We want a capsule espresso machine for home kitchens and small offices, closed by hand with a lever. It should look and feel like a piece of bar equipment and stand up to years of wiping. Plan on 20,000 a year. It stands on a wet worktop under wall cabinets: at most 210 mm wide and 390 mm deep with everything that sticks out, cable entry included, 280 mm high at rest and 360 mm in use. Empty, it should weigh no more than 5.5 kg, because people will move it to clean.

It takes the common rimmed capsules: 37 mm over the rim, 30 mm body, 27 to 29 mm high. Most have a coned end, some a flat one up to 23 mm across. Two doses, 40 and 110 ml, at about 90 °C, ready within 30 s of switching on, from an earthed 220 to 240 V, 50 Hz socket and never above 1.5 kW. Closing should take no more than 50 N, and a 100 N shove on the lever mustn't break anything. A blocked capsule must never burst the machine or push it open. It has to take mugs up to 95 mm tall and also bring a 50 mm espresso cup up close, with room on top for two espresso cups while it's in use. I want at least a litre of water in a tank that lifts off, room for ten used capsules, and 100 ml of drips.

It has to pass IEC 60335-1 and 60335-2-15, and whatever touches the coffee must be food grade. We're an ordinary small-appliance maker: our own assembly and test lines and a tool room, plus regular suppliers for metal, plastics, rubber, glass, wood, electronics and finishing of every usual kind.

## Design

**What the capsule decides**

I start with the chamber. If it stands upright, a spent capsule sits in a cup and needs an ejector. If it lies level, the capsule falls in from a slot on top and falls out into a drawer, so I lay it level. The rim hangs in two upright grooves until a moving cage slides over the body, pierces the base and pinches the rim against a fixed plate. The cage must clear a 29 mm capsule plus the 5 mm between plate and groove. I give its holder 39.7 mm; the cage, sprung 1.8 mm forward in it, then stands about 38 mm off the plate.

The lever could go over the top, but that is where the cups and slot are. On the right side it leaves the top free. Raised, its tip stands 324 mm above the worktop.

**Holding pressure with one hand**

A 48 W vibration pump reaches 19 bar against a blocked capsule. On the 35.6 mm bore behind the cage that is 995 mm² × 1.9 MPa = 1,900 N. A rack and pinion giving 39.7 mm in 92° needs a 24.7 mm pitch radius, so pressure would push back with 47 Nm, or 430 N at the grip. It would need a latch that never slips. A knee joint avoids this: a 28 mm crank and 38 mm link straighten and stop 3° past centre, where pressure pushes the crank harder onto its stop. A lock is still needed, but only against a hand.

Piercing, taken as 60 N, would be hardest where the holder moves fastest, 36 mm per radian. That gives 60 × 36 / 109 = 20 N at the middle of the grip.

The cage is a piston in its holder, wider than its rim seal, so water presses it onto the rim with about 400 N. It can float 1.2 mm back for a thick rim and 1.8 mm forward to follow the frame's stretch. Cage, holder, pyramid plate, outlet and spout are moulded in PPS-GF40, which keeps its strength in hot water. The holder's wall is about 2.65 mm at the O-ring, so hoop stress is 1.9 × 35.6 / (2 × 2.65) = 13 MPa. Three folded blades of hardened 420 strip do the piercing.

One PA6-GF30 moulding carries the 1,900 N from front wall to shaft, and also forms the rim grooves, guides and both lever stops. A steel yoke would still need all those added. Beside the retainer windows each side has about 160 mm², a mean of 6 MPa. Bending adds to that; my estimate for the front ribs is 36 MPa, still to be tested.

The lever is a 10 mm 304 bar, bent once, in a socket in the cross shaft and held by an M5 cross screw. A 100 N push at the tip, 137 mm out, gives 14 Nm. That is 1.4 kN on each shear plane of the screw, about 96 MPa, and about 124 MPa in the bar at the end of its bend, or 139 MPa if the push is sideways. 304 yields at about 205 MPa, in shear at 118 MPa.

**Thirty seconds from cold**

A boiler must keep a whole 110 ml dose hot: 32 kJ for the water and some 16 kJ for 240 g of aluminium, so 32 s even at 1.5 kW. I heat the water as it flows instead. A steel coil and a 1,200 W heater are cast into one aluminium block. Block, coil, heater and the water inside hold about 360 J/K, so 70 K takes 25 kJ: 21 s at 230 V and 23 s at 220 V, before losses.

Pump, flow meter, heater, fittings, switches and hoses are bought. The meter counts the dose. The pump hangs on two rubber webs of 3 N/mm each, which with its 430 g puts it near 19 Hz, well below the mains' 50. A priming valve lets a dry pump blow off its air.

Water above mains parts is the real danger in a box this narrow. A flame-retardant PP gutter lies under the brew unit and drains into the capsule drawer. The control board has its own bay behind the right panel. Each heater pole has a thermal cut-out because the plug can be reversed, and block and steel panels are earthed. The cord's earth core is the last to come taut.

**Skin, cups and drips**

The skin is polished 304 sheet, blanked and folded, 0.8 mm thick. At 1.5 mm the panels alone would add about 1.4 kg and break the mass limit. Corners are folded shut with a 0.15 mm gap, which saves welding and grinding. Bezel and collar are chromed zinc castings; the grip is turned walnut.

Inside, two flame-retardant PA6-GF30 chassis halves carry the brew unit, pump, thermoblock and panels, with screw bosses moulded in. At 20,000 a year moulds pay, and they ask for draft and even walls of about 2.5 mm. The tank is clear copolyester, so the level shows.

A fixed grate low enough for a mug would drop espresso 55 mm into a small cup. I hang the drip tray on a rack with four rungs at 16.5 mm pitch instead. Room under the nozzle is 105 mm on the lowest and 55 mm on the highest.

**Putting it together**

The left chassis half lies down and takes thermoblock, pump, gutter and the finished brew unit, with hoses. The right half closes on them. Next come the skirt with tank coupling and meter, the last hose from below, the base, and the board from outside. Front panel and head follow, then rear and side panels, collar, lever and grip, and the cover with its rails. Drawer, tray and tank go on last.

**Against the brief**

- Width 187 mm of 210, depth 370.5 mm of 390 from tray to cable gland, height 252 mm of 280 at rest and 324 mm of 360 with the lever up: met.
- Mass 4.6 kg of 5.5 kg: met.
- Capsules: met by calculation. A slot that followed a coned capsule's outline would be only 26.5 mm long where it is 23 mm wide, and a 23 mm flat end would lodge. So its sides run straight to the rear edge. At its narrowest it is 30.5 mm long and 25.4 mm wide at that edge, which leaves a 29 mm capsule with a 23 mm flat end 30.5 - 29 = 1.5 mm of play in length and 25.4 - 23 = 2.4 mm in width. Coned ones have more room there; their straight drop is to be tested.
- Ready in 30 s: met by calculation, 23 s at 220 V; losses to be measured.
- Power: 1,360 W at 240 V, about 1,430 W with a heater 5% strong, under 1,500 W: met.
- Doses and 90 °C at the cup: to be tested.
- Closing force: about 20 N of 50 N, met by calculation; the 60 N taken for piercing is to be measured.
- 100 N on the lever: to be tested. The straight bar and the cross screw hold by calculation; the inside of the bar's bend, its cross hole, the grip's M8 stud, the plastic stops and the lock asked for below are the doubtful places, whose stresses have to be worked out first.
- Blocked capsule: missed until the pressure can be let off and the lever locked. The knee holds itself shut; the frame's strength at 19 bar is to be tested. A hand could still lift the lever against it and be scalded: the link passes only 2.5 mm below the pivot, so 1,900 × 2.5 / 109 = 44 N is enough. Before release, a valve must be added to vent the chamber into the drawer when the pump stops, and a lock to hold the lever down until the pressure has gone. The inlet ball shuts against water flowing back, so the valve must open from the chamber's side of it, through a hose that follows the holder's 39.7 mm stroke. That port, the places of valve and lock, and how the lock feels the pressure have still to be worked out; the model has neither part.
- Mugs of 95 mm and cups of 50 mm: met, with 105 and 55 mm under the nozzle. The nozzle is only 32.5 mm ahead of the drawer and 22.5 mm ahead of its pull, so a cup that reaches up to the pull and is wider than 45 mm stands off-centre, and a straight 80 mm mug reaches 10 + 80 = 90 mm out from the drawer. The tray's front edge lies at 90.5 mm, so the mug stands wholly on it. On a tray 18 mm shallower it would overhang by about 17 mm, and a knock could spill its hot coffee. A hand leaning on the front edge is too much as drawn: 30 N there pulls 30 × 93 / 15 = 186 N on the two hooks and brings their 4.6 × 1.5 mm necks to yield, and 45 × 121 / 98 = 56 N tips the empty machine, its weight taken at mid-depth. Before release the hooks must be widened and the tray propped from below, and both tested.
- Two cups on top: met, with 127 × 96 mm clear behind the slot, for cups up to 63 mm across.
- Tank 1.2 l against 1 l, drips 147 ml against 100 ml: met. The tank comes free after 12 mm of lift and can then be drawn back, so it stays under 360 mm.
- Ten capsules: to be tested. The bin's 530 ml gives each 53 ml, against 31 ml for a cylinder drawn round one, but they heap loosely.
- Both standards and food-contact approval: to be tested.
- Wet worktop and years of wiping: to be tested. The walnut grip has no sealing finish in the model yet; one must be chosen.

One trade-off remains. The drawer opens over the tray only on the lowest rung; on the others the tray must come off first.

design.py (build123d, millimetres) builds the pieces and their assembly, and ends with product, the parts list, where each made piece names the folder of its shop programs. Its other words: bodies: what moves as one, the first standing still; joins: how the copies of a body hold; joints: a tree, each at 0 in the pose drawn; holds_by: the pair that keeps a setting, or hand, or load; lifts_off: kept on by its weight, or free to be pulled out; stops: copies that meet at the end of a range; loops: pins that close a linkage; followers: pushed along until they touch; springs: their two ends; cables: drawn only; order: each copy with the way it comes from, and how far; show: about six seconds of the product at work; comes_out: pulls right out; slings: cloth or cord fast to two bodies; bends: pressed aside as the other moves; in_place: wound, tied or threaded where it sits; carries: the load of its use; yearly: how many are made in a year; spec: the ratings, loads, sizes and flows of such a product; turn: leaves its place by turning. Part 1 of 3:

FILE: design.py
"""Capsule espresso machine: a side lever shuts the brew chamber through a knee joint."""
from math import cos, radians, sin, sqrt, tan
from build123d import *

RIGHT, BACK, UP = Vector(1, 0, 0), Vector(0, 1, 0), Vector(0, 0, 1)
LEFT, FRONT, DOWN = -RIGHT, -BACK, -UP
SIDES = (1, -1)
LOW, MID, HIGH = Align.MIN, Align.CENTER, Align.MAX
CUT, COMMON = Mode.SUBTRACT, Mode.INTERSECT

# Sheet, mouldings and their screws
SHEET = 0.8
BEND = 2 * SHEET  # outside radius
CORNER_GAP = 0.15  # corners are folded shut, not welded and ground
DRAFT, WALL = 0.5, 2.5
PILOT, CLEAR, BOSS = 2.4, 3.3, 7  # for 2.9 tapping screws
TAP_DRILL = {3: 2.5, 4: 3.3, 5: 4.2, 6: 5, 8: 6.8}

# Housing
WIDTH, BODY_DEPTH, DEPTH = 150, 191, 258
FOOT_Z, DECK_Z, SEAM_Z, TOP_Z = 5, 30, 214, 229
SEAM, LID_Y = 0.3, 192
CAP = TOP_Z - SEAM_Z - SEAM  # turned-down edge of cover and lid
RETURN_X, PANEL_X, PANEL_Z = 62.5, 61.5, 140
NOTCH_W, NOTCH_Y, NOTCH_GAP = 111, 182.5, 0.6
RAIL_D, RAIL_H, RAIL_R, RAIL_X = 5, 20.5, 7.5, 66
SIDE_RAIL_Y, SIDE_RAIL_L, REAR_RAIL_Y = 83, 144, 167
RAIL_FEET = [(s * RAIL_X, y) for s in SIDES for y in (SIDE_RAIL_Y - SIDE_RAIL_L / 2, SIDE_RAIL_Y + SIDE_RAIL_L / 2, REAR_RAIL_Y)]
BEZEL_D, BEZEL_Y, BEZEL_T, FUNNEL = 53, 41.5, 0.8, 11
SLOT_HALF = [(19.8, -12.2), (19.8, -8), (16, -7.2), (12.9, 18.7)]  # wide enough at the rear for a 23 flat end
SLOT = SLOT_HALF + [(-x, y) for x, y in reversed(SLOT_HALF)]

# Housing's fixings, vents and cable ways
LIP, RETURN, TAB, FLANGE = 10, 6, 2.2, 22  # the side panel's lips and its tab in the deck; the front panel's flanges
RAIL_TAP, RAIL_WASHER = (7, 9), 1  # M3: depths of thread and drill; a washer spreads the foot's load
STUDS = [(0, -21), (22, 8), (-22, 8)]
FEET = [(s * 62, y) for s in SIDES for y in (16, 236)]
VENTS, VENT_PITCH, VENT_L, VENT_W, VENT_Y, VENT_Z = 9, 8, 20, 3, 92, 199
EARTH_STUD, LOCK_T = (55, 116), 0.5
SPADE_W, SPADE_L, SPADE_Z, SPADE_GAP, SIDE_SPADE_Y, COVER_SPADE = 6.3, 8, 186, 1.2, 104, Vector(-40, 2, TOP_Z - CAP + SHEET)  # each panel's own earth spade, 6.3 x 0.8
CORD_HOLE, GROMMET_D, WIRE_HOLE_D = (55, 136), 12, 11
LOW_HOLE, MAINS_HOLE, SIGNAL_HOLE = (160, 66), (178, 122), (158, 138)  # y and z in both walls of the chassis
GLAND_X, GLAND_Z, GLAND_D, MAINS_PLUG = 34, 18.5, 12, (-20, DEPTH + 75, 18)

# Front
SWITCH_X, SWITCH_Z, SWITCH_D, NUT_AF = 44.5, (192.5, 168), 12, 14
TOGGLE_THROW, BAT_PIVOT, BUTTON_TRAVEL = 40, 2.2, 1.5
KEYWAY = (1.7, 1)  # in the toggle's bushing
HEAD_D, HEAD_Y, HEAD_Z, HEAD_H, HEAD_DOME, HEAD_EDGE = 59, -32.5, 161, 26.5, 3, 3.2
NECK_W, NECK_H = 29.6, 16
DRAWER_W, DRAWER_Z, DRAWER_TOP = 114, 43.7, 139.5
PULL_W, PULL_Z, PULL_DROP, PULL_OUT = 53, 136.5, 12.5, 10
BADGE_W, BADGE_H, BADGE_T, BADGE_Z, BADGE_SCREW_X, BADGE_HOLE = 47, 17.5, 1, 110, 20.5, 2.5
TRAY_W, TRAY_D, TRAY_H, TRAY_Z, TRAY_GAP = 134, 89.5, 18, 25, 1  # deep enough for an 80 mug in front of the drawer's pull
TRAY_Y = -TRAY_GAP - TRAY_D / 2
BUMPER_D, BUMPER_X, BUMPER_Z = 5, 64.3, TRAY_Z + 7.5  # hold the tray level and off the panels; the gap is its hooks' play
TRAY_T, HOOK_DROP = 1.5, 6.5  # thick for the sake of its hooks; whether they bear a hand is to be tested
GRATE_W, GRATE_D = TRAY_W - 2 * TRAY_T - 0.5, TRAY_D - 2 * TRAY_T - 0.5
GRATE_HOLE, GRATE_PITCH, GRATE_COUNT, GRATE_EYE = 7, (11.25, 12), (11, 7), 18.5
RUNGS, RUNG_Z, RUNG_PITCH, RUNG_T, RUNG_H, HOOK_X, HOOK_W = 4, 49, 16.5, 3, 6, 59.8, 4.6

# Lever
AXIS_Z, PIVOT_Y = 187.5, 143
LEVER_D, LEVER_X, LEVER_R = 10, 106, 15
SWING = 92
GRIP_D, GRIP_Y, GRIP_L, GRIP_EDGE, CAP_T, CAP_EDGE = 12.5, 9, 50, 0.4, 2.5, 0.5
LEVER_REACH = PIVOT_Y - GRIP_Y - GRIP_L
COLLAR_D, COLLAR_T, COLLAR_BORE, COLLAR_SCREW = 34, 4.5, LEVER_D + 1.2, 11
STEADY_BORE = LEVER_D + 0.8  # in the chassis: it takes a hard push before the lever can touch the collar
STUD_D, STUD_L, STUD_THREAD, CAP_TAP, GRIP_BORE = 8, GRIP_L + 11, 14, (14, 18), 8.2  # the cap's stud and its holes

# Chassis and bin
INNER_X = 53
OUTER_X, EDGE_X = INNER_X + WALL, INNER_X + WALL / 2
CHASSIS_BACK, BULKHEAD_Y, NOSE_Y, EAR_Y, RAMP = BODY_DEPTH - 2 * SHEET, 72, 4.5, 50, (10, 1.1)
BASE_SCREWS_Y, SKIRT_SCREW_Y, REAR_SCREWS_Z, COVER_SCREW_Z = (40, 172), 158, (50, 200), 221
PANEL_SCREW_Y, PANEL_SCREWS_Z = 16, (150, 208)
EDGE_HOLES = [((EDGE_X, y, DECK_Z), UP, 10.5) for y in (*BASE_SCREWS_Y, SKIRT_SCREW_Y)] + [((EDGE_X, EAR_Y, SEAM_Z - SHEET), DOWN, 9.5)]
EDGE_HOLES += [((EDGE_X, CHASSIS_BACK, z), FRONT, 9.5) for z in (*REAR_SCREWS_Z, COVER_SCREW_Z)]
BIN_Y, BIN_WALL_Y, BIN_TOP, BIN_RIB_X = (7, BULKHEAD_Y - 2), 8.8, DRAWER_TOP - SHEET - 0.2, 43
SWITCH_BAY = ((SHEET + 0.4, 42), (158, 203.5), 35.5)  # y, z and floor of the dry bays, which open to the side panels
BOARD_BAY = ((BULKHEAD_Y + WALL + 0.3, 147), (DECK_Z, 159.5), 38)
GUTTER_X, GUTTER_Y, GUTTER_Z, GUTTER_TOP, GUTTER_T, GUTTER_FALL, GUTTER_REST = 33.5, (58, 155), 147.7, 166.5, 1.8, 6, (112, 140)

# Control board
BOARD_X, BOARD_Y, BOARD_Z, BOARD_W, BOARD_H, BOARD_T = 43, 111, 96, 68, 124, 1.6
BOARD_HOLES = [(u, v) for u in (-29, 29) for v in (-57, 0, 57)]
SUPPLY, FUSE, FUSE_PEG, MAINS_V, SIGNAL_V = (-13, -7.5), (28, -35), 2.7, -42, 48
PLUGS = {"J1": (-4, MAINS_V), "J2": (12, MAINS_V), "J3": (-20, MAINS_V),  # pin 1 for mains, heater and pump,
         "J4": (-25, SIGNAL_V), "J5": (-15, SIGNAL_V), "D3": (24, SIGNAL_V), "SW1": (15, SIGNAL_V), "SW2": (6, SIGNAL_V)}  # thermistor, meter, lamp and buttons

# Knee joint and its shaft
CRANK, LINK, OVER_CENTRE, PIN_D = 28, 38, 3, 8
KNEE_Y, KNEE_Z = PIVOT_Y - CRANK * cos(radians(OVER_CENTRE)), -CRANK * sin(radians(OVER_CENTRE))
PIN_Y = KNEE_Y - sqrt(LINK**2 - KNEE_Z**2)
OPEN = radians(SWING - OVER_CENTRE)
STROKE = PIVOT_Y - CRANK * cos(OPEN) - sqrt(LINK**2 - (CRANK * sin(OPEN))**2) - PIN_Y
LINK_X, LINK_W, EAR_X, EAR_T, CRANK_T, ARM = 13.3, 14, 13.6, 4.2, 9, 8
KNEE_FIT, EYE_FIT, KNEE_PIN_L = PIN_D - 0.04, PIN_D + 0.2, 45
WELL_X, FRAME_X, BEARING_X, STRINGER_X, MOUNT_X = 23.3, 27, 29, 31, 34
SHAFT_D, JOURNAL_D, SLEEVE_D, FLATS = 12, 10, 16, 10
SHAFT_END, FLATS_END, SLEEVE_END, SOCKET_X, SOCKET_D = -33.5, EAR_X + CRANK_T, 51, 33, LEVER_D + 0.1
KEY_X, KEY_Z, KEY_D, KEY_HOLE, KEY_SEAT, KEY_WASHER = 42, SLEEVE_D / 2 - 1, 5, 5.1, 10, 1.2
WAVE_GAP = 0.7
CLIP_X, CLIP_T, CLIP_W, CLIP_GROOVE = -BEARING_X - WAVE_GAP, 1, 1.05, 8  # DIN 6799
PIN_X, PIN_CLIP_T, PIN_CLIP_W, PIN_GROOVE = FRAME_X + 0.2, 0.9, 0.95, 7  # DIN 6799
PIN_SECTION = [(0, 1.8), (5.2, 1.8), (5.5, 1.5), (5.5, 0), (PIN_D / 2, 0), (PIN_D / 2, -2 * PIN_X - 2.5), (0, -2 * PIN_X - 2.5)]

# Brew chamber, for a capsule 37 over its rim, 30 across and 27 to 29 high; _Z runs back from the cage's mouth
CAGE_D, CAGE_BORE, CAGE_FLOOR, CAGE_L, CAGE_PIN = 35.4, 30.4, 34, 36, 53
MOUTH_D, MOUTH_L = 33.5, 2.6  # this cone enters the rim's rolled edge, 34.8 inside, and centres the capsule
SEAL_D, SEAL_L, SEAL_PROUD, RING_Z, RING_W, RING_ROOT = MOUTH_D - 1, 2.2, 0.55, 31.5, 2.7, 32.5
HOLDER_D, HOLDER_BORE, HOLDER_MOUTH, HOLDER_FLOOR, HOLDER_L = 41.4, 35.6, 21, 41.2, 45.2
FLOAT = (-1.2, 1.8)  # the cage's travel in its holder: back for a thick rim, forward for play and for the frame's stretch at 19 bar
POST_D, POST_Z = 6.2, CAGE_FLOOR - FLOAT[1]
BLADES, BLADE_TURN, BLADE_R, BLADE_L, BLADE_W, BLADE_T, BLADE_BEND, BLADE_BEVEL = 3, 30, 5.5, 9, 2, 0.5, 1.25, 30
PORT, PORT_D, PORT_L, PORT_Z, PORT_TAP, FITTING_L = 14.5, 6, 12, 65.5, (13.5, 16.5), 14
VALVE_BORE, VALVE_Z, BALL_Z, VALVE_LIFT = 4.9, 43.7, PORT_Z - PORT_L - 1.5, 1
PLATE_Y, PLATE_D, PLATE_T, PYRAMID_PITCH, OUTLET_T, DRAIN = PIN_Y - CAGE_PIN, CAGE_D - 1, 3.2, 4.6, 7, 12.5
SEAT_Y, SPOUT_Z = PLATE_Y - PLATE_T - OUTLET_T, AXIS_Z - DRAIN
TUBE_D, TUBE_Y, TUBE_BORE, TIP_D, TIP_L, NOZZLE_Z, HEAD_SCREW_X, HEAD_SCREW_L = 8.5, -14, 4.2, 6.1, 6, 148, 10.5, 10
TUBE_HOLE, SPOUT_R, SPOUT_SOCKET, SPOUT_RING_Y, SPOUT_RING_D = TUBE_D + 0.6, HEAD_D / 2 - SHEET, TUBE_Y - HEAD_Y - 1.2, TUBE_Y + 2.5, 9.3
BRIDGE_Y = PIVOT_Y + ARM + CRANK * sin(radians(SWING - 90)) + 0.07
FRAME_Y, FRAME_END, FRAME_LOW, FRAME_HIGH, FRAME_WALL, FRAME_CORNER = 1.5, PIVOT_Y + 23, 20, 33, 4, 17
CELLS = [(-DRAIN, 9.4), (0, 7), (9.2, 3), (15.2, 3)]  # middle and height, between the front wall's ribs
STRINGER_Z, STRINGER_T, BEARING_D = 11, 3, 21
MOUNTS, LEAF_SCREW_Y, LEAF_T, LEAF_PRELOAD = [(62, -15), (125, -15)], 58, 0.3, 5
LEAF_HEAD = [(17.85, 26.2), (18.1, 28.5), (26.4, 31.1), (17.2, 32.2)]  # tip, shoulder, channel and nose
GROOVE_Y = (BEZEL_Y + SLOT_HALF[0][1], BEZEL_Y + SLOT_HALF[1][1])
GUIDE_Y, WINDOW_R = GROOVE_Y[0] - WALL, (5, 2)
WINDOW_Y = (GUIDE_Y - 0.1 - WINDOW_R[0], LEAF_SCREW_Y - 5)
GUIDE_X, GUIDE_TOP, LEDGE_X, LEDGE_Z, BRIDGE_Z = 16.1, 29, 15.4, ARM + 4, 14
SHOE_X, SHOE_Z, SHOE_L, SHOE_T, ENTRY = WELL_X - 0.7, HOLDER_MOUTH + 1, 8, 3.4, 50  # the holder's shoes pass the ledges only at ENTRY, beyond its stroke

# Tank
TANK_Y, TANK_FLOOR, TANK_WALL = (DEPTH + LID_Y) / 2, 41, 2.6
TANK_PEGS, PEG, PEG_L = [(s * 64, y) for s in SIDES for y in (212, 244)], 8, 1.2  # they hold the tank's foot, and it stands on them when set down
DECK_SCREWS = [(s * 53, 244) for s in SIDES]
TANK_RIM, RECESS_W, RECESS = 222, 120, 11
FINGER_Y, FINGER_W, FINGER_L, FINGER_TIP, FINGER_PLAY = 196.8, 30, 9, (24, 0.9), 0.8  # hooks the tank into the cover's rear lip

# Valve, pump and thermoblock
COUPLING_Y, COUPLING_D, COUPLING_TOP, COUPLING_TURN, LUG_Y, GLAND_H = 230, 21.5, 36.5, 45, 17, 2.7
COUPLING_SCREWS = [(-s * LUG_Y * sin(radians(COUPLING_TURN)), COUPLING_Y + s * LUG_Y * cos(radians(COUPLING_TURN))) for s in SIDES]
SPIGOT_D, SPIGOT_LEAD, FUNNEL_D, FUNNEL_LUG, FUNNEL_SEAT = 14, (0.8, 2.2), 21, 2, COUPLING_TOP - DECK_Z + 0.1
STEM_Z, STEM_FOOT, STEM_LIFT, STEM_SEAT, STEM_FIN = DECK_Z + 2.5, 2, 2.4, 6, 1.2
STEM_SEAL = TANK_FLOOR + WALL + 1.1 + STEM_LIFT - STEM_Z
HOSE_Z, HOSE_D, HOSE_BORE, HOSE_R, BARB_D, BARB_BORE, BARB_L = 18, 9, 6, 25, 6.4, 4, 24
METER_X, METER_Y, METER_LUG, METER_PLUG = -42, 125, 20, (9, 6)
PUMP_Y, PUMP_Z, PUMP_L, PUMP_NECK, PUMP_TOP, STUB_D, STUB_Z = 165, 72, 54, 16, 116, 7, HOSE_Z + 5
DAMPER_D, DAMPER_Z, DAMPER_T, CRADLE_W, CRADLE_T = 38, 6.5, 1.5, 48.4, 3
G_D, G_PITCH, G_L = 9.73, 0.907, 7  # G1/8
BLEED_D, BLEED_BORE, BLEED_Z, BLEED_RISER = 5, 3, PUMP_TOP + 4, (33, 168)
BLEED_END, BLEED_HOLE, BLEED_SOCKET = Vector(20, 142, 162.3), BLEED_D - 0.3, 8
LINE_D, LINE_Z, PUSH_IN, BRAID_D, LOOP_R, LOOP_Y = 4, 134, 10, 5, 18, 165
BLOCK_Y, BLOCK_Z, BLOCK_D, BLOCK_BORE, BLOCK_END, BLOCK_RIB, BLOCK_HOLE = 108, 80, 59, 19, 5.5, 38, 33
COIL_D, COIL_WALL, COIL_R, COIL_PITCH, TURNS, COIL_LEG, COIL_BOSS_D, COIL_BOSS_L = 6, 1, 24, 8, 4.5, 39, 10.5, 24
COIL_L = COIL_PITCH * TURNS
HEATER_D, HEATER_R, HEATER_LEG, HEATER_TURN, HEATER_PIN = 6.5, 15, 9, 8, 4.5
SENSORS = (7, 20, 37)  # along the top rib, from the water's outlet: the thermistor, and a cut-out for each pole
BLOCK_EARTH = (0, BLOCK_HOLE, COIL_L + BLOCK_END)
BLOCK_TAPS = [((0, s * BLOCK_HOLE, -BLOCK_END), UP, 4, 7, 9.2) for s in SIDES] + [(BLOCK_EARTH, DOWN, 4, 8.5, 10.7)]
BLOCK_TAPS += [((0, -BLOCK_RIB, z), BACK, 4, 7, 9.2) for z in SENSORS]

# Springs: outside, wire, fitted and free length, active coils
TANK_SPRING = (7.4, 0.5, TANK_FLOOR - STEM_Z - STEM_FOOT, 11.5, 4)
INLET_SPRING = (3.6, 0.3, BALL_Z - 1.3 - VALVE_Z, 9, 6)  # opens at about 1.6 bar


def facing(point, normal, x_dir=None):
    """The plane through a point that looks along a direction."""
    return Plane(point, x_dir=x_dir or (BACK if Vector(normal).X else RIGHT), z_dir=normal)


def at(point, normal=UP, x_dir=None):
    return facing(point, normal, x_dir).location


def turned(*points):
    """A round body from the (radius, height) corners of its section."""
    with BuildPart() as body:
        with BuildSketch(Plane.XZ):
            Polygon(*points, align=None)
        revolve(axis=Axis.Z)
    return body.part


def rod(point, way, d, length, draft=0):
    """A round boss, pin or hole that narrows by its draft."""
    with BuildPart() as body:
        with BuildSketch(facing(point, way)):
            Circle(d / 2)
        extrude(amount=length, taper=draft)
    return body.part


def tapped_hole(point, way, size, depth, drilled):
    r = TAP_DRILL[size] / 2
    return turned((0, 0), (size / 2, 0), (size / 2, depth), (r, depth), (r, drilled - r / tan(radians(59))), (0, drilled)).moved(at(point, way))


def fold(corner, out, rise, height, length, leg=None, t=SHEET, radius=None):
    """A right-angle bend and its leg. The sheet runs `out` toward the sharp corner, and the leg rises from there."""
    with BuildPart() as flange:
        section, r = Plane(corner, x_dir=out, z_dir=out.cross(rise)), radius or 2 * t
        with BuildSketch(section), Locations((-r, r)):
            Circle(r)
            Circle(r - t, mode=CUT)
            Rectangle(r, r, align=(LOW, HIGH), mode=COMMON)
        extrude(amount=length / 2, both=True)
        with BuildSketch(section), Locations((0, r)):
            Rectangle(t, height - r, align=(HIGH, LOW))
        extrude(amount=(leg or length) / 2, both=True)
    return flange.part


def pan(face, width, depth, ends, sides, t=SHEET):
    """A sheet on `face` with four edges folded up; the two ends (+y, -y) cover the two sides (+x, -x)."""
    with BuildPart() as sheet:
        with BuildSketch(face):
            Rectangle(width - 4 * t, depth - 4 * t)
        extrude(amount=t)
        for s, end, side in zip(SIDES, ends, sides):
            add(fold(face.origin + face.y_dir * s * depth / 2, face.y_dir * s, face.z_dir, end, width - 4 * t, width, t))
            add(fold(face.origin + face.x_dir * s * width / 2, face.x_dir * s, face.z_dir, side, depth - 4 * t, depth - 2 * (t + CORNER_GAP), t))
    return sheet.part


def bent(points, radius, d, bore=0):
    """Rod, tube or hose along a path with round bends."""
    with BuildPart() as body:
        with BuildLine() as path:
            FilletPolyline(*points, radius=radius)
        with BuildSketch(Plane(points[0], z_dir=Vector(points[1]) - Vector(points[0]))):
            Circle(d / 2)
            if bore:
                Circle(bore / 2, mode=CUT)
        sweep(path=path.wire())
    return body.part


def vents():
    with BuildSketch(mode=Mode.PRIVATE) as slots, GridLocations(VENT_PITCH, 0, VENTS, 1):
        SlotOverall(VENT_L, VENT_W, rotation=90)
    return slots.sketch


# Steel housing

def make_skirt():
    with BuildPart() as skirt:
        height = DECK_Z - FOOT_Z
        add(pan(facing((0, DEPTH / 2, 0), DOWN), WIDTH, DEPTH, (height, height), (height, height)))
        with BuildSketch():  # screws, tabs, coupling, pump, meter, cord and air
            with Locations([(s * EDGE_X, y) for s in SIDES for y in (*BASE_SCREWS_Y, SKIRT_SCREW_Y)] + DECK_SCREWS + COUPLING_SCREWS + [(METER_X + METER_LUG, METER_Y)]):
                Circle(CLEAR / 2)
            with Locations([(s * (RETURN_X + SHEET / 2), RETURN - TAB / 2) for s in SIDES]):
                Rectangle(SHEET + 0.4, TAB + 0.4)
            with Locations((0, COUPLING_Y)):
                Circle(COUPLING_D / 2)
            with Locations((0, PUMP_Y)):
                Circle(STUB_D)
            with Locations((METER_X, METER_Y)):
                RectangleRounded(METER_PLUG[0] + 0.8, METER_PLUG[1] + 0.8, 0.5)
            with Locations(CORD_HOLE):
                Circle(GROMMET_D / 2)
            with Locations(EARTH_STUD):
                Circle(2.15)
            with Locations((0, VENT_Y)):
                add(vents())
            with Locations(TANK_PEGS):
                RectangleRounded(PEG, PEG, 1)
        extrude(amount=-SHEET, mode=CUT)
        add(rod((GLAND_X, DEPTH, GLAND_Z - DECK_Z), FRONT, GLAND_D + 0.3, SHEET), mode=CUT)
    return skirt.part

def make_side_panel(lever=True):
    with BuildPart() as panel:
        height, wrap, inset = SEAM_Z - DECK_Z, WIDTH / 2 - RETURN_X, WIDTH / 2 - EDGE_X
        add(pan(facing((0, BODY_DEPTH / 2, height / 2), LEFT, UP), height, BODY_DEPTH, (inset + 5, wrap - BEND), (LIP, LIP)))
        add(fold((-wrap, 0, height / 2), LEFT, BACK, RETURN, height))
        with Locations((-wrap, RETURN, 0)):  # tab into the deck
            Box(SHEET, TAB, 3, align=(LOW, HIGH, HIGH))
        with BuildSketch(Plane.XY.offset(height)), Locations((-inset, EAR_Y)):  # screw ear
            SlotCenterPoint((2, 0), (0, 0), 12)
            Rectangle(inset - LIP, 12, align=(LOW, MID))
            Circle(CLEAR / 2, mode=CUT)
        extrude(amount=-SHEET)
        with Locations((-LIP - SPADE_GAP - SPADE_W, SIDE_SPADE_Y, height)):  # earth spade
            Box(SPADE_W, SPADE_L, SHEET, align=(LOW, HIGH, HIGH))
            Box(SPADE_W + SPADE_GAP, SPADE_W, SHEET, align=(LOW, LOW, HIGH))
        for z in REAR_SCREWS_Z:
            add(rod((-inset, BODY_DEPTH, z - DECK_Z), FRONT, CLEAR, SHEET), mode=CUT)
        if lever:
            with BuildSketch(Plane.YZ), Locations((PIVOT_Y, AXIS_Z - DECK_Z)):
                Circle(COLLAR_BORE / 2 + 1)  # wide of lever and screws, so that the chassis alone places the collar
                with GridLocations(2 * COLLAR_SCREW, 0, 2, 1):
                    Circle(CLEAR / 2 + 0.7)
            extrude(amount=-SHEET, mode=CUT)
    return panel.part


def make_left_panel():
    return make_side_panel(lever=False).mirror(Plane.YZ)

def make_front_panel():
    with BuildPart() as panel:
        height = SEAM_Z - PANEL_Z
        add(pan(facing((0, 0, height / 2), BACK), 2 * PANEL_X, height, (6, 8), (FLANGE, FLANGE)))
        with Locations((-PANEL_X, FLANGE, SPADE_Z - PANEL_Z)):  # earth spade
            Box(SHEET, SPADE_L, SPADE_W, align=(LOW, LOW, MID))
        with BuildSketch(Plane.XZ):
            with Locations([(s * SWITCH_X, z - PANEL_Z) for s in SIDES for z in SWITCH_Z]):
                Circle(SWITCH_D / 2 + 0.1)
            with Locations((-SWITCH_X, SWITCH_Z[0] - PANEL_Z + SWITCH_D / 2 - KEYWAY[1] + 0.2)):  # keys the toggle
                Rectangle(KEYWAY[0] - 0.2, 2, align=(MID, LOW), mode=CUT)
            with Locations((0, SPOUT_Z - PANEL_Z)):
                add(head_holes())
        extrude(amount=-SHEET, mode=CUT)
        for z in PANEL_SCREWS_Z:
            add(rod((-PANEL_X, PANEL_SCREW_Y, z - PANEL_Z), RIGHT, CLEAR, 2 * PANEL_X), mode=CUT)
    return panel.part


def make_rear_panel():  # only its tongue in the cover's notch is seen
    with BuildPart() as panel:
        height = TOP_Z - DECK_Z
        with BuildSketch(Plane.XZ):
            Rectangle(RECESS_W, height - 2.5 * BEND, align=(MID, LOW))
            Rectangle(NOTCH_W - 2 * NOTCH_GAP, height - BEND, align=(MID, LOW))
            with Locations([(s * EDGE_X, z - DECK_Z) for s in SIDES for z in (*REAR_SCREWS_Z, COVER_SCREW_Z)]):
                Circle(CLEAR / 2, mode=CUT)
            with Locations((0, VENT_Z - DECK_Z)):
                add(vents(), mode=CUT)
        extrude(amount=SHEET)
        add(fold((0, 0, height), UP, FRONT, BODY_DEPTH - SHEET - NOTCH_Y - NOTCH_GAP, NOTCH_W - 2 * NOTCH_GAP))
        add(fold((-RECESS_W / 2 - BEND, 0, SPADE_Z - DECK_Z), LEFT, FRONT, BEND + SPADE_L, SPADE_W))  # earth spade
    return panel.part


def make_top_cover():
    with BuildPart() as cover:
        add(pan(facing((0, BODY_DEPTH / 2, 0), DOWN), WIDTH, BODY_DEPTH, (CAP - BEND, CAP), (CAP, CAP)))
        add(fold((0, 0, -CAP), DOWN, BACK, NOSE_Y + 3, WIDTH - 2 * (SHEET + CORNER_GAP)))  # hooks under the chassis
        reach = FINGER_Y + 4.7 - BODY_DEPTH + SHEET
        add(fold((0, BODY_DEPTH - SHEET, -CAP - BEND), DOWN, BACK, reach, FINGER_W + 14))  # lip with an eye for the tank's finger
        with BuildSketch(Plane.XY.offset(-CAP - BEND)), Locations((0, FINGER_Y)):
            RectangleRounded(FINGER_W + 2 * FINGER_PLAY, TANK_WALL + 2 * FINGER_PLAY, 0.5)
        extrude(amount=SHEET, mode=CUT)
        with Locations((0, NOTCH_Y, 0)):
            Box(NOTCH_W, BODY_DEPTH, 2 * BEND, align=(MID, LOW, HIGH), mode=CUT)
        with BuildSketch():
            with Locations((0, BEZEL_Y)):
                add(capsule_slot(2))
                with Locations(STUDS):
                    Circle(1.6)
            with Locations(RAIL_FEET):
                Circle(1.6)
        extrude(amount=-SHEET, mode=CUT)
        for s in SIDES:
            add(rod((s * EDGE_X, BODY_DEPTH, COVER_SCREW_Z - TOP_Z), FRONT, CLEAR, SHEET), mode=CUT)
    return cover.part


def make_tank_lid():
    with BuildPart() as lid:
        add(pan(facing((0, 0, 0), DOWN), WIDTH, DEPTH - LID_Y, (CAP, CAP), (CAP, CAP)))
        with Locations((0, 0, -5)):  # clears the cover's screws
            Box(RECESS_W - 2, DEPTH, CAP, align=(MID, HIGH, HIGH), mode=CUT)
    return lid.part


def make_rail(span):
    with BuildPart() as rail:
        add(bent([(-span / 2, 0, 0), (-span / 2, 0, RAIL_H), (span / 2, 0, RAIL_H), (span / 2, 0, 0)], RAIL_R, RAIL_D))
        for s in SIDES:
            add(tapped_hole((s * span / 2, 0, 0), UP, 3, *RAIL_TAP), mode=CUT)
    return rail.part


def make_side_rail():
    return make_rail(SIDE_RAIL_L)


def make_rear_rail():
    return make_rail(2 * RAIL_X)


def capsule_slot(margin=0):
    with BuildSketch(mode=Mode.PRIVATE) as slot:
        Polygon(*SLOT, align=None)
        if margin:
            offset(amount=margin, kind=Kind.INTERSECTION)
        fillet(slot.vertices(), 1)
    return slot.sketch


def make_bezel():
    with BuildPart() as bezel:
        add(rod((0, 0, 0), UP, BEZEL_D, BEZEL_T))
        fillet(bezel.edges().sort_by(Axis.Z)[-1], 0.4)
        extrude(capsule_slot(1.5).mirror(Plane.XY), FUNNEL - BEZEL_T, dir=DOWN, taper=1)
        fillet(bezel.faces().filter_by(Plane.XY).sort_by(Axis.Z)[1].inner_wires()[0].edges(), 0.4)
        extrude(capsule_slot().mirror(Plane.XY).moved(Pos(Z=BEZEL_T)), FUNNEL, dir=DOWN, taper=1, mode=CUT)
        for x, y in STUDS:
            add(rod((x, y, 0), DOWN, 3, 4.5, 1))
    return bezel.part


# Head

def head_holes():
    with BuildSketch(mode=Mode.PRIVATE) as holes:
        Circle(TUBE_HOLE / 2)
        with GridLocations(2 * HEAD_SCREW_X, 0, 2, 1):
            Circle(CLEAR / 2)
    return holes.sketch


def head_form(inset, low=0):
    """The domed cup's outside, or with an inset its inside."""
    with BuildPart() as form:
        r = HEAD_D / 2
        dome = (r**2 + HEAD_DOME**2) / (2 * HEAD_DOME)
        with BuildSketch(Plane.XZ) as section:
            with Locations((0, HEAD_H + HEAD_DOME - dome)):
                Circle(dome - inset)
            with Locations((0, low)):
                Rectangle(r - inset, 2 * HEAD_H - low, align=(LOW, LOW), mode=COMMON)
            fillet(section.vertices().sort_by(Axis.Y)[2], HEAD_EDGE - inset)
        revolve(axis=Axis.Z)
    return form.part


def make_head_cover():
    with BuildPart() as cup:
        add(head_form(0))
        add(head_form(SHEET), mode=CUT)
        with BuildSketch(facing((0, 0, SPOUT_Z - HEAD_Z), BACK)):
            add(head_holes())
        extrude(amount=HEAD_D, mode=CUT)
    return cup.part


def make_neck():
    with BuildPart() as neck:
        with BuildSketch(facing((0, 0, 0), FRONT)):
            RectangleRounded(NECK_W, NECK_H, 3)
        extrude(amount=8, taper=1)
        with BuildSketch(facing((0, 0, 0), FRONT)) as holes:  # passages and coring
            add(head_holes())
            with GridLocations(17, 9.6, 2, 2):
                RectangleRounded(8, 2.8, 1)
        for hole in holes.faces():
            extrude(Plane.XZ * hole, 8, dir=FRONT, taper=-DRAFT, mode=CUT)
        add(rod((0, HEAD_Y, -NECK_H), UP, HEAD_D, 2 * NECK_H), mode=CUT)
    return neck.part


def nozzle_bore():
    return rod((0, 0, NOZZLE_Z - SPOUT_Z), UP, 5.2, SPOUT_Z - NOZZLE_Z + 2.3, DRAFT)


def make_spout():  # closes the head from below and turns the coffee down into the cup
    with BuildPart() as spout:
        r, socket = SPOUT_R, SPOUT_SOCKET
        add(rod((0, 0, -1), UP, 2 * r - 0.2, 2))
        add(rod((0, 0, 0), DOWN, 8.6, SPOUT_Z - NOZZLE_Z, 1))
        Sphere(4.3)
        add(rod((0, 0, 0), BACK, 8.6, r))
        add(rod((0, socket - 2, 0), BACK, 12, r))
        for s in SIDES:
            add(rod((s * HEAD_SCREW_X, r, 0), FRONT, 6.2, HEAD_SCREW_L + 2))
            add(rod((s * HEAD_SCREW_X, r, 0), FRONT, PILOT, HEAD_SCREW_L), mode=CUT)
        Cylinder(r, HEAD_D, mode=COMMON)
        add(rod((0, r, 0), FRONT, SPOUT_RING_D, r + HEAD_Y - SPOUT_RING_Y, DRAFT), mode=CUT)
        add(rod((0, r, 0), FRONT, TIP_D + 0.7, r - socket, DRAFT), mode=CUT)
        add(rod((0, socket, 0), FRONT, 4.6, socket, DRAFT), mode=CUT)
        add(nozzle_bore(), mode=CUT)
    return spout.part


# Drawer and drip tray

def make_drawer_face():
    with BuildPart() as face:
        height = DRAWER_TOP - DRAWER_Z
        with BuildSketch(Plane.XZ):
            Rectangle(DRAWER_W, height - BEND, align=(MID, LOW))
            with Locations((0, BADGE_Z - DRAWER_Z)), GridLocations(2 * BADGE_SCREW_X, 0, 2, 1):
                Circle(BADGE_HOLE / 2, mode=CUT)
        extrude(amount=-SHEET)
        add(fold((0, 0, height), UP, BACK, 6.5, DRAWER_W))
    return face.part


def make_pull():
    with BuildPart() as pull:
        with Locations((0, 0, -BEND)):
            Box(PULL_W, SHEET, PULL_DROP - BEND, align=(MID, HIGH, HIGH))
        add(fold((0, 0, 0), UP, FRONT, PULL_OUT, PULL_W))
        fillet(pull.edges().filter_by(Axis.Y).group_by(Axis.Z)[0] + pull.edges().filter_by(Axis.Z).group_by(Axis.Y)[0], 3)
    return pull.part


def make_name_plate():
    with BuildPart() as plate:
        with BuildSketch():
            RectangleRounded(BADGE_W, BADGE_H, 1.5)
            with GridLocations(2 * BADGE_SCREW_X, 0, 2, 1):
                Circle(BADGE_HOLE / 2, mode=CUT)
        extrude(amount=BADGE_T)
    return plate.part


def tub(width, depth, height, wall, corner=4):
    """An open moulded box that hangs from z = 0."""
    with BuildPart() as box:
        for inset, mode in ((0, Mode.ADD), (wall, CUT)):
            with BuildSketch(facing((0, 0, 0), DOWN)):
                RectangleRounded(width - 2 * inset, depth - 2 * inset, corner + wall - inset)
            form = extrude(amount=height - inset, taper=1, mode=Mode.PRIVATE)
            add(form.solid().fillet(1 + wall - inset, form.edges().group_by(Axis.Z)[0]), mode=mode)
    return box.part


def make_bin():
    with BuildPart() as box:
        height, front = BIN_TOP - DRAWER_Z, BIN_WALL_Y
        with Locations((0, sum(BIN_Y) / 2, 0)):
            add(tub(2 * INNER_X - 1, BIN_Y[1] - BIN_Y[0], height, 2))
        with BuildSketch(facing((0, front, -height / 2), FRONT)), GridLocations(2 * BIN_RIB_X, 0, 2, 1):  # ribs behind the face
            Rectangle(1.6, height - 6)
        extrude(amount=front - SHEET, taper=DRAFT)
        for s in SIDES:
            add(rod((s * BADGE_SCREW_X, front, BADGE_Z - BIN_TOP), FRONT, 5.5, front - SHEET, DRAFT))
            add(rod((s * BADGE_SCREW_X, SHEET, BADGE_Z - BIN_TOP), BACK, 1.8, 6.5), mode=CUT)
    return box.part


def make_drip_tray():
    with BuildPart() as tray:
        t = TRAY_T
        add(pan(facing((0, TRAY_Y, 0), UP), TRAY_W, TRAY_D, (TRAY_H, TRAY_H), (TRAY_H, TRAY_H), t))
        top, reach = RUNG_Z + t - TRAY_Z, SHEET + RUNG_T + t
        for s in SIDES:  # hooks over a rung of each rack
            with Locations((s * HOOK_X, -TRAY_GAP, TRAY_H)):
                Box(HOOK_W, t, top - 2 * t - TRAY_H, align=(MID, HIGH, LOW))
            add(fold((s * HOOK_X, -TRAY_GAP - t, top), UP, BACK, TRAY_GAP + reach - t, HOOK_W, t=t))
            add(fold((s * HOOK_X, reach, top), BACK, DOWN, HOOK_DROP, HOOK_W, t=t))
    return tray.part


def make_tray_liner():
    return tub(GRATE_W, GRATE_D, TRAY_H - TRAY_T - SHEET, 1.6, corner=1.5)


def make_grate():
    eye = Vector(0, HEAD_Y - TRAY_Y, 0)  # under the nozzle
    with BuildPart() as grate:
        with BuildSketch():
            RectangleRounded(GRATE_W, GRATE_D, 0.8)
            with Locations(eye):
                Circle(GRATE_EYE / 2, mode=CUT)
            with Locations([p for p in GridLocations(*GRATE_PITCH, *GRATE_COUNT) if (p.position - eye).length > GRATE_EYE * 0.8]):
                Circle(GRATE_HOLE / 2, mode=CUT)
        extrude(amount=-SHEET)
    return grate.part


# Base and chassis

def make_base():
    with BuildPart() as base:
        width, depth, top = WIDTH - 2.8, DEPTH - 2.8, DECK_Z - SHEET - FOOT_Z
        with BuildSketch(), Locations((0, DEPTH / 2)):
            RectangleRounded(width, depth, 4)
        extrude(amount=top, taper=DRAFT)
        with BuildSketch(facing((0, DEPTH / 2, top), DOWN)):
            RectangleRounded(width - 4.2, depth - 4.2, 2)
        extrude(amount=top - WALL, taper=DRAFT, mode=CUT)
        with BuildSketch(facing((GLAND_X, DEPTH - 3, top), DOWN)):  # room for the gland's nut
            Rectangle(22, 8)
        extrude(amount=top - WALL, taper=DRAFT, mode=CUT)
        for x, y in [(s * EDGE_X, y) for s in SIDES for y in BASE_SCREWS_Y]:
            add(rod((x, y, 0), UP, 13, top, 1))
            add(rod((x, y, 0), UP, 9, top - WALL, 1), mode=CUT)
            add(rod((x, y, 0), UP, CLEAR, top), mode=CUT)
        for x, y in DECK_SCREWS:
            add(rod((x, y, 0), UP, 9, top, 1))
            add(rod((x, y, 0), UP, 5, top - 8, 1), mode=CUT)
            add(rod((x, y, 0), UP, PILOT, top), mode=CUT)
        with BuildSketch(), Locations((0, VENT_Y)):
            add(vents())
        extrude(amount=WALL, mode=CUT)
    return base.part


def bay(y, z, floor):
    """A drafted box from the right wall's outside inward."""
    with BuildPart() as box:
        with BuildSketch(facing((OUTER_X, sum(y) / 2, sum(z) / 2), LEFT)):
            Rectangle(y[1] - y[0], z[1] - z[0])
        extrude(amount=OUTER_X - floor, taper=DRAFT)
    return box.part


def switch_bay():
    (front, rear), z, floor = SWITCH_BAY
    return bay((front - WALL, rear), z, floor)  # open to the front panel


def board_bay():
    y, (low, high), floor = BOARD_BAY
    return bay(y, (low - WALL, high), floor)  # open to the deck


def under_gutter(y):
    return GUTTER_Z + (y - GUTTER_Y[0]) * tan(radians(GUTTER_FALL))


def chassis_half():
    """What the two halves share, drawn as the right one; the deck is z = DECK_Z."""
    with BuildPart() as half:
        inside, outside = Plane.YZ.offset(INNER_X), Plane.YZ.offset(OUTER_X)
        roof, ear, top, nose = DRAWER_TOP - SHEET - 0.3, SEAM_Z - SHEET, TOP_Z - SHEET, TOP_Z - CAP + SHEET + 0.5
        with BuildSketch(inside):
            Polygon((SHEET, DECK_Z), (CHASSIS_BACK, DECK_Z), (CHASSIS_BACK, top - 1), (CHASSIS_BACK - 1, top), (EAR_Y + 9, top), (EAR_Y + 9, ear), (EAR_Y - 9, ear),
                    (EAR_Y - 9, top), (NOSE_Y, top), (NOSE_Y, nose), (LIP, nose), (LIP, roof), (SHEET, roof), align=None)
        extrude(amount=WALL)
        # inward, each to its x: the drawer's ramp, floor and bulkhead, the bin's roof, the gutter's rest, and the pump's two cradles
        floor, ramp, wall, notch = DRAWER_Z - WALL, SHEET + RAMP[0], BULKHEAD_Y + WALL, under_gutter(BULKHEAD_Y)
        ribs = [(0, [(SHEET, DECK_Z), (SHEET + WALL, DECK_Z), (SHEET + WALL, floor - 0.7), (ramp, floor), (BULKHEAD_Y, floor), (BULKHEAD_Y, DECK_Z), (wall, DECK_Z),
                     (wall, notch), (BULKHEAD_Y, notch), (BULKHEAD_Y, DRAWER_Z), (ramp, DRAWER_Z), (SHEET, DRAWER_Z - RAMP[1])]),
                (GUTTER_X + 0.3, [(BULKHEAD_Y, notch - 1), (wall, notch - 1), (wall, GUTTER_TOP), (BULKHEAD_Y, GUTTER_TOP)]),
                (FRAME_X, [(LIP, BIN_TOP + 0.5), (wall - 1, BIN_TOP + 0.5), (wall - 1, BIN_TOP + 0.5 + WALL), (LIP, BIN_TOP + 0.5 + WALL)]),
                (GUTTER_X - 4, [(y, under_gutter(y) - WALL) for y in GUTTER_REST] + [(y, under_gutter(y) + 0.15) for y in reversed(GUTTER_REST)])]
        w, t = CRADLE_W / 2, CRADLE_T / 2
        channel = [(w, -t), (w, t + 4), (w - WALL, t + 4), (w - WALL, t), (WALL - w, t), (WALL - w, t + 4), (-w, t + 4), (-w, -t)]
        ribs += [(0, [(PUMP_Y + y, PUMP_Z + s * (PUMP_L / 2 + DAMPER_Z + z)) for y, z in channel]) for s in SIDES]
        for x, rib in ribs:
            with BuildSketch(facing((INNER_X, 0, 0), LEFT, FRONT)):
                Polygon(*[(-y, z) for y, z in rib], align=None)
            extrude(amount=INNER_X - x, dir=LEFT, taper=DRAFT)
        add(rod((0, PUMP_Y, DECK_Z), UP, DAMPER_D, PUMP_TOP - DECK_Z), mode=CUT)
        (front, rear), (low, high), x = SWITCH_BAY  # walls the switches off from the brew chamber
        add(bay((front, rear + WALL), (low - WALL, high + WALL), x - WALL))
        add(switch_bay(), mode=CUT)
        # outward: the rack for the drip tray's hooks, with a blind behind it
        with BuildSketch(outside):
            with Locations([(SHEET, RUNG_Z + k * RUNG_PITCH) for k in range(RUNGS)]):
                SlotOverall(RUNG_H, RUNG_T, rotation=90, align=(HIGH, HIGH))
            with Locations((SHEET, roof)):
                Rectangle(RUNG_T, roof - RUNG_Z - RUNGS * RUNG_PITCH + 2, align=(LOW, HIGH))
            with Locations((LIP - 2, DECK_Z)):
                Rectangle(2, roof - DECK_Z, align=(LOW, LOW))
        extrude(amount=RETURN_X - 0.2 - OUTER_X, taper=DRAFT)
        # screw bosses: in the wall's edges, for the front panel, and for the brew unit
        for point, way, depth in EDGE_HOLES:
            add(rod(point, way, BOSS, depth + 1.5))
            add(rod(point, way, PILOT, depth, DRAFT), mode=CUT)
        for z in PANEL_SCREWS_Z:
            add(rod((OUTER_X, PANEL_SCREW_Y, z), RIGHT, BOSS, PANEL_X - SHEET - OUTER_X, DRAFT))
            add(rod((INNER_X, PANEL_SCREW_Y, z), LEFT, BOSS, 1.2, DRAFT))
            add(rod((PANEL_X, PANEL_SCREW_Y, z), LEFT, PILOT, LIP), mode=CUT)
        for (y, z), slack in zip(MOUNTS, (0.6, 0.05)):  # sockets place the brew frame by its bosses; the front one only in height
            add(rod((INNER_X, y, AXIS_Z + z), LEFT, 12, INNER_X - STRINGER_X - 0.3, DRAFT))
            with BuildSketch(facing((MOUNT_X, y, AXIS_Z + z), LEFT)):
                SlotCenterToCenter(slack, BOSS - 0.15)
            extrude(amount=MOUNT_X - STRINGER_X, taper=-1, mode=CUT)
            add(rod((OUTER_X, y, AXIS_Z + z), LEFT, 8, INNER_X - MOUNT_X, DRAFT), mode=CUT)
            add(rod((OUTER_X, y, AXIS_Z + z), LEFT, CLEAR, OUTER_X), mode=CUT)
        for y, z in (LOW_HOLE, MAINS_HOLE, SIGNAL_HOLE):
            add(rod((OUTER_X, y, z), LEFT, WIRE_HOLE_D, WALL), mode=CUT)
    return half.part

def make_right_chassis():
    with BuildPart() as half:
        add(chassis_half())
        panel = WIDTH / 2 - SHEET
        with BuildSketch(facing((OUTER_X, PIVOT_Y, AXIS_Z), RIGHT)):  # steadies the lever and carries the collar
            Circle(STEADY_BORE / 2 + WALL)
            Rectangle(2 * COLLAR_SCREW, 4.5)
            with GridLocations(2 * COLLAR_SCREW, 0, 2, 1):
                Circle(BOSS / 2 - 0.3)
        extrude(amount=panel - OUTER_X, taper=DRAFT)
        add(rod((panel, PIVOT_Y, AXIS_Z), LEFT, STEADY_BORE, panel - INNER_X, -DRAFT), mode=CUT)
        for s in SIDES:
            add(rod((panel, PIVOT_Y + s * COLLAR_SCREW, AXIS_Z), LEFT, PILOT + 0.1, panel - OUTER_X, DRAFT), mode=CUT)
        (front, rear), (low, high), x = BOARD_BAY  # the board faces outward: its plugs, fuse and screws lie behind the right panel
        add(bay((front - WALL / 2, rear + WALL), (low, high + WALL), x - WALL))
        add(board_bay(), mode=CUT)
        for u, v in BOARD_HOLES:
            add(rod((x, BOARD_Y + u, BOARD_Z + v), RIGHT, BOSS, BOARD_X - x, DRAFT))
            add(rod((BOARD_X, BOARD_Y + u, BOARD_Z + v), LEFT, PILOT, BOARD_X - x + WALL), mode=CUT)
    return half.part


def gutter_form(inset):
    """The gutter's outside, or with an inset its inside, which is open in front."""
    with BuildPart() as form:
        front, rear = GUTTER_Y
        with BuildSketch(facing((0, rear - inset, GUTTER_TOP), DOWN)) as plan:
            Rectangle(2 * (GUTTER_X - inset), rear - front + inset, align=(MID, LOW))
            fillet(plan.vertices().group_by(Axis.Y)[0], 4 - inset)
        extrude(amount=GUTTER_TOP - GUTTER_Z + 1, taper=1)
        split(bisect_by=facing((0, front, GUTTER_Z + inset), UP.rotate(Axis.X, GUTTER_FALL)))
    return form.part

def bleed_hole(length=BLEED_SOCKET + 1):
    return rod((BLEED_END.X, GUTTER_Y[1] - BLEED_SOCKET - 0.5, BLEED_END.Z), BACK, BLEED_HOLE, length)


def make_gutter():
    """In one piece under the brew unit, it keeps drips off the mains parts and leads them into the bin."""
    with BuildPart() as gutter:
        add(gutter_form(0))
        add(gutter_form(GUTTER_T), mode=CUT)
        for y in (GUTTER_Y[0] + 1.5, BULKHEAD_Y - 0.7, BULKHEAD_Y + WALL + 0.7):  # a drip edge, and two ribs astride the bulkhead
            with BuildSketch(facing((0, y, under_gutter(y) + 0.5), DOWN)):
                Rectangle(2 * GUTTER_X - 3, 1.4)
            extrude(amount=4, taper=1)
        with BuildSketch(facing((BLEED_END.X, GUTTER_Y[1] - 1, GUTTER_TOP), DOWN)):  # a socket grips the bleed hose and aims it down the gutter
            Rectangle(BLEED_D + 3, BLEED_SOCKET - 1, align=(MID, LOW))
        extrude(amount=GUTTER_TOP - under_gutter(GUTTER_Y[1]) - 0.2, taper=-1)
        add(bleed_hole(), mode=CUT)
    return gutter.part


def make_left_chassis():
    with BuildPart() as half:
        add(chassis_half().mirror(Plane.YZ))
        for s in SIDES:  # stand-offs keep the thermoblock's heat from the wall
            add(rod((-INNER_X, BLOCK_Y, BLOCK_Z + s * BLOCK_HOLE), RIGHT, 9.5, INNER_X - COIL_L - BLOCK_END, DRAFT))
            add(rod((-OUTER_X, BLOCK_Y, BLOCK_Z + s * BLOCK_HOLE), RIGHT, 4.5, OUTER_X - COIL_L, DRAFT), mode=CUT)
        add(rod((-OUTER_X, BLOCK_Y + HEATER_R, BLOCK_Z - HEATER_TURN), RIGHT, 26, WALL), mode=CUT)  # round the heater's terminal
    return half.part


# Lever

def make_lever():
    with BuildPart() as lever:
        end = (LEVER_X, -LEVER_REACH, 0)
        add(bent([(SOCKET_X + 1, 0, 0), (LEVER_X, 0, 0), end], LEVER_R, LEVER_D))
        add(rod((KEY_X, 0, -LEVER_D), UP, KEY_D, 2 * LEVER_D), mode=CUT)  # tapped for the key screw
        add(tapped_hole(end, BACK, STUD_D, *CAP_TAP), mode=CUT)
    return lever.part


def make_grip():
    with BuildPart() as grip:
        Cylinder(GRIP_D / 2, GRIP_L, align=(MID, MID, LOW))
        chamfer(grip.edges().filter_by(GeomType.CIRCLE), GRIP_EDGE)
        Hole(GRIP_BORE / 2)
    return grip.part


def make_end_cap():
    with BuildPart() as cap:
        Cylinder(GRIP_D / 2, CAP_T, align=(MID, MID, LOW))
        fillet(cap.edges().filter_by(GeomType.CIRCLE), CAP_EDGE)
        add(rod((0, 0, 0), DOWN, STUD_D, STUD_L))
    return cap.part


def make_collar():
    with BuildPart() as collar:
        add(rod((0, 0, 0), UP, COLLAR_D, COLLAR_T, 2))
        fillet(collar.edges().sort_by(Axis.Z)[-1], 1.8)
        add(rod((0, 0, 0), UP, COLLAR_BORE, COLLAR_T, -1.5), mode=CUT)
        with Locations((0, 0, COLLAR_T)), GridLocations(2 * COLLAR_SCREW, 0, 2, 1):
            CounterSinkHole(CLEAR / 2, 2.8, counter_sink_angle=90)
    return collar.part


# Brew unit

def frame_well():
    """The room in which cage, holder and knee run."""
    with BuildPart() as well:
        front = SEAT_Y - FRAME_HIGH * tan(radians(DRAFT))
        with BuildSketch(facing((0, front, FRAME_HIGH), DOWN)):
            Rectangle(2 * WELL_X, BRIDGE_Y - front, align=(MID, HIGH))
        extrude(amount=FRAME_HIGH + FRAME_LOW, taper=DRAFT)
    return well.part


def frame_window():
    """The retainer's way through the right wall."""
    with BuildPart() as window:
        with BuildSketch(facing((FRAME_X, sum(WINDOW_Y) / 2, 0), LEFT)) as outline:
            Rectangle(WINDOW_Y[1] - WINDOW_Y[0], 2 * ARM + 0.3)
            for end, radius in zip((0, -1), WINDOW_R):
                fillet(outline.vertices().group_by(Axis.X)[end], radius)
        extrude(amount=FRAME_X - LEDGE_X, taper=DRAFT)
    return window.part


def make_brew_frame():
    """At 19 bar it holds 1900 N between its front wall and the shaft."""
    with BuildPart() as frame:
        with BuildSketch(Plane.YZ):
            Polygon((FRAME_Y, -FRAME_LOW), (FRAME_END - FRAME_CORNER - 0.6, -FRAME_LOW), (FRAME_END - 0.6, FRAME_CORNER - FRAME_LOW), (FRAME_END, FRAME_HIGH),
                    (SEAT_Y - WALL, FRAME_HIGH), (SEAT_Y - FRAME_WALL, FRAME_LOW), (FRAME_Y, FRAME_LOW), align=None)
        extrude(amount=FRAME_X, both=True)
        add(frame_well(), mode=CUT)
        for y, z in ((GUIDE_Y - 1, -LEDGE_Z), (BRIDGE_Y - 1, BRIDGE_Z), (BRIDGE_Y + 3, FRAME_HIGH)):  # these leave the bridge that stops the raised lever
            with BuildSketch(facing((0, y, -FRAME_LOW), UP)):
                Rectangle(2 * WELL_X - 0.2, FRAME_END, align=(MID, LOW))
            extrude(amount=FRAME_LOW + z, taper=DRAFT, mode=CUT)
        with BuildSketch(facing((0, FRAME_Y, 0), FRONT)):
            for z, height in CELLS:
                with Locations((0, z)):
                    RectangleRounded(2 * WELL_X, height, 1.2)
        extrude(amount=FRAME_Y + FRAME_WALL - SEAT_Y, taper=DRAFT, mode=CUT)
        with BuildSketch(Plane.XY.offset(-LEDGE_Z)):  # ledge: guides cage and holder, and stops the shut crank; it fades into the wall
            Polygon((WELL_X, SEAT_Y + 1), (WELL_X, KNEE_Y + 12), (LEDGE_X, KNEE_Y + 12), (LEDGE_X, GROOVE_Y[0]), (LEDGE_X + 4, GROOVE_Y[0]), align=None)
        extrude(amount=LEDGE_Z - ARM)
        with BuildSketch(facing((0, PLATE_Y + SHOE_Z + SHOE_L / 2 + ENTRY, -FRAME_LOW), UP)):  # lets the holder's shoes through
            Rectangle(2 * WELL_X - 0.2, SHOE_L + 1.2)
        extrude(amount=FRAME_LOW - ARM, taper=DRAFT, mode=CUT)
        with BuildSketch(Plane.XY.offset(ARM)), Locations((GUIDE_X, sum(GROOVE_Y) / 2)):  # guide; from above it also centres the cage
            Rectangle(WELL_X + 1 - GUIDE_X, GROOVE_Y[1] - GROOVE_Y[0] + 2 * WALL, align=(LOW, MID))
        extrude(amount=GUIDE_TOP - ARM, taper=DRAFT)
        with BuildSketch(facing((0, sum(GROOVE_Y) / 2, GUIDE_TOP), DOWN)):  # its groove narrows to lead the rim into the retainer
            Rectangle(2 * WELL_X - 0.4, GROOVE_Y[1] - GROOVE_Y[0])
        extrude(amount=GUIDE_TOP - ARM, taper=2.2, mode=CUT)
        cage, holder = CAGE_D / 2 + 0.25, HOLDER_D / 2 + 0.25
        bed = turned((0, 0), (cage, 0), (cage, HOLDER_MOUTH - 6), (holder, HOLDER_MOUTH - 1), (holder, HOLDER_L + ENTRY + 1), (0, HOLDER_L + ENTRY + 1))
        bed += rod((0, 0, 0), UP, 37.4, GROOVE_Y[1] - PLATE_Y)  # cradle for the 37 rim
        add(split(at((0, PLATE_Y, 0), BACK) * bed, Plane.XY, Keep.BOTTOM, Mode.PRIVATE), mode=CUT)
        with BuildSketch(facing((FRAME_X, FRAME_Y, 0), RIGHT)), GridLocations(0, 2 * STRINGER_Z, 1, 2):  # stringers lead the pull past the window
            Rectangle(PIVOT_Y - FRAME_Y, STRINGER_T, align=(LOW, MID))
        extrude(amount=STRINGER_X - FRAME_X, taper=1)
        for y, z, d, x in [(PIVOT_Y, 0, BEARING_D, BEARING_X), (LEAF_SCREW_Y, 0, BOSS, BEARING_X)] + [(y, z, BOSS, MOUNT_X) for y, z in MOUNTS]:
            add(rod((FRAME_X, y, z), RIGHT, d, x - FRAME_X, 1))
        for y, z in MOUNTS:
            add(rod((MOUNT_X, y, z), LEFT, PILOT, MOUNT_X - WELL_X - 0.8, DRAFT), mode=CUT)
        add(rod((BEARING_X, LEAF_SCREW_Y, 0), LEFT, PILOT, ARM, DRAFT), mode=CUT)
        add(frame_window(), mode=CUT)
        with BuildSketch(facing((FRAME_X, PIN_Y + STROKE / 2, 0), LEFT)):  # guides the cage pin
            SlotCenterToCenter(STROKE + 1, PIN_D + 0.3)
        extrude(amount=ARM, taper=DRAFT, mode=CUT)
        split(bisect_by=Plane.YZ)
        mirror(about=Plane.YZ)
        add(rod((0, PIVOT_Y, 0), RIGHT, SHAFT_D + 0.2, MOUNT_X), mode=CUT)
        add(rod((0, PIVOT_Y, 0), LEFT, JOURNAL_D + 0.2, MOUNT_X), mode=CUT)
        add(rod((0, 0, -DRAIN), BACK, TUBE_D + 0.4, PLATE_Y), mode=CUT)
        add(rod((0, 0, 0), BACK, CLEAR, PLATE_Y), mode=CUT)
    return frame.part


def make_cage():
    """Along z from its mouth. It is a piston wider than its rim seal, so the water presses it onto the capsule's rim: 400 N at 19 bar."""
    with BuildPart() as cage:
        r = CAGE_D / 2
        add(turned((0, 0), (MOUTH_D / 2, 0), (r, MOUTH_L), (r, CAGE_L - 0.5), (r - 0.5, CAGE_L), (0, CAGE_L)))
        add(Pos(Z=RING_Z - RING_W / 2) * washer(RING_ROOT, HOLDER_D, RING_W), mode=CUT)
        add(rod((0, 0, 0), UP, CAGE_BORE, CAGE_FLOOR, 1.7), mode=CUT)
        add(rod((0, 0, 0), UP, SEAL_D, SEAL_L), mode=CUT)
        with BuildSketch(Plane.XY.offset(CAGE_FLOOR)):  # for the holder's post, and for the water, which so stands on both sides of the floor
            Circle(POST_D / 2 + 0.3)
            with PolarLocations(10, 4):
                Circle(1.5)
        extrude(amount=CAGE_L - CAGE_FLOOR, mode=CUT)
    return cage.part


def make_rim_seal():
    """Moulded into the cage's mouth, which lands once the bead is squeezed flat: a fifth of the seal's length."""
    inner, outer = CAGE_BORE / 2, SEAL_D / 2
    return turned((inner, SEAL_L), (inner + 0.1, 0), (inner + 0.3, -SEAL_PROUD), (outer - 0.3, -SEAL_PROUD), (outer - 0.1, 0), (outer, 0), (outer, SEAL_L))
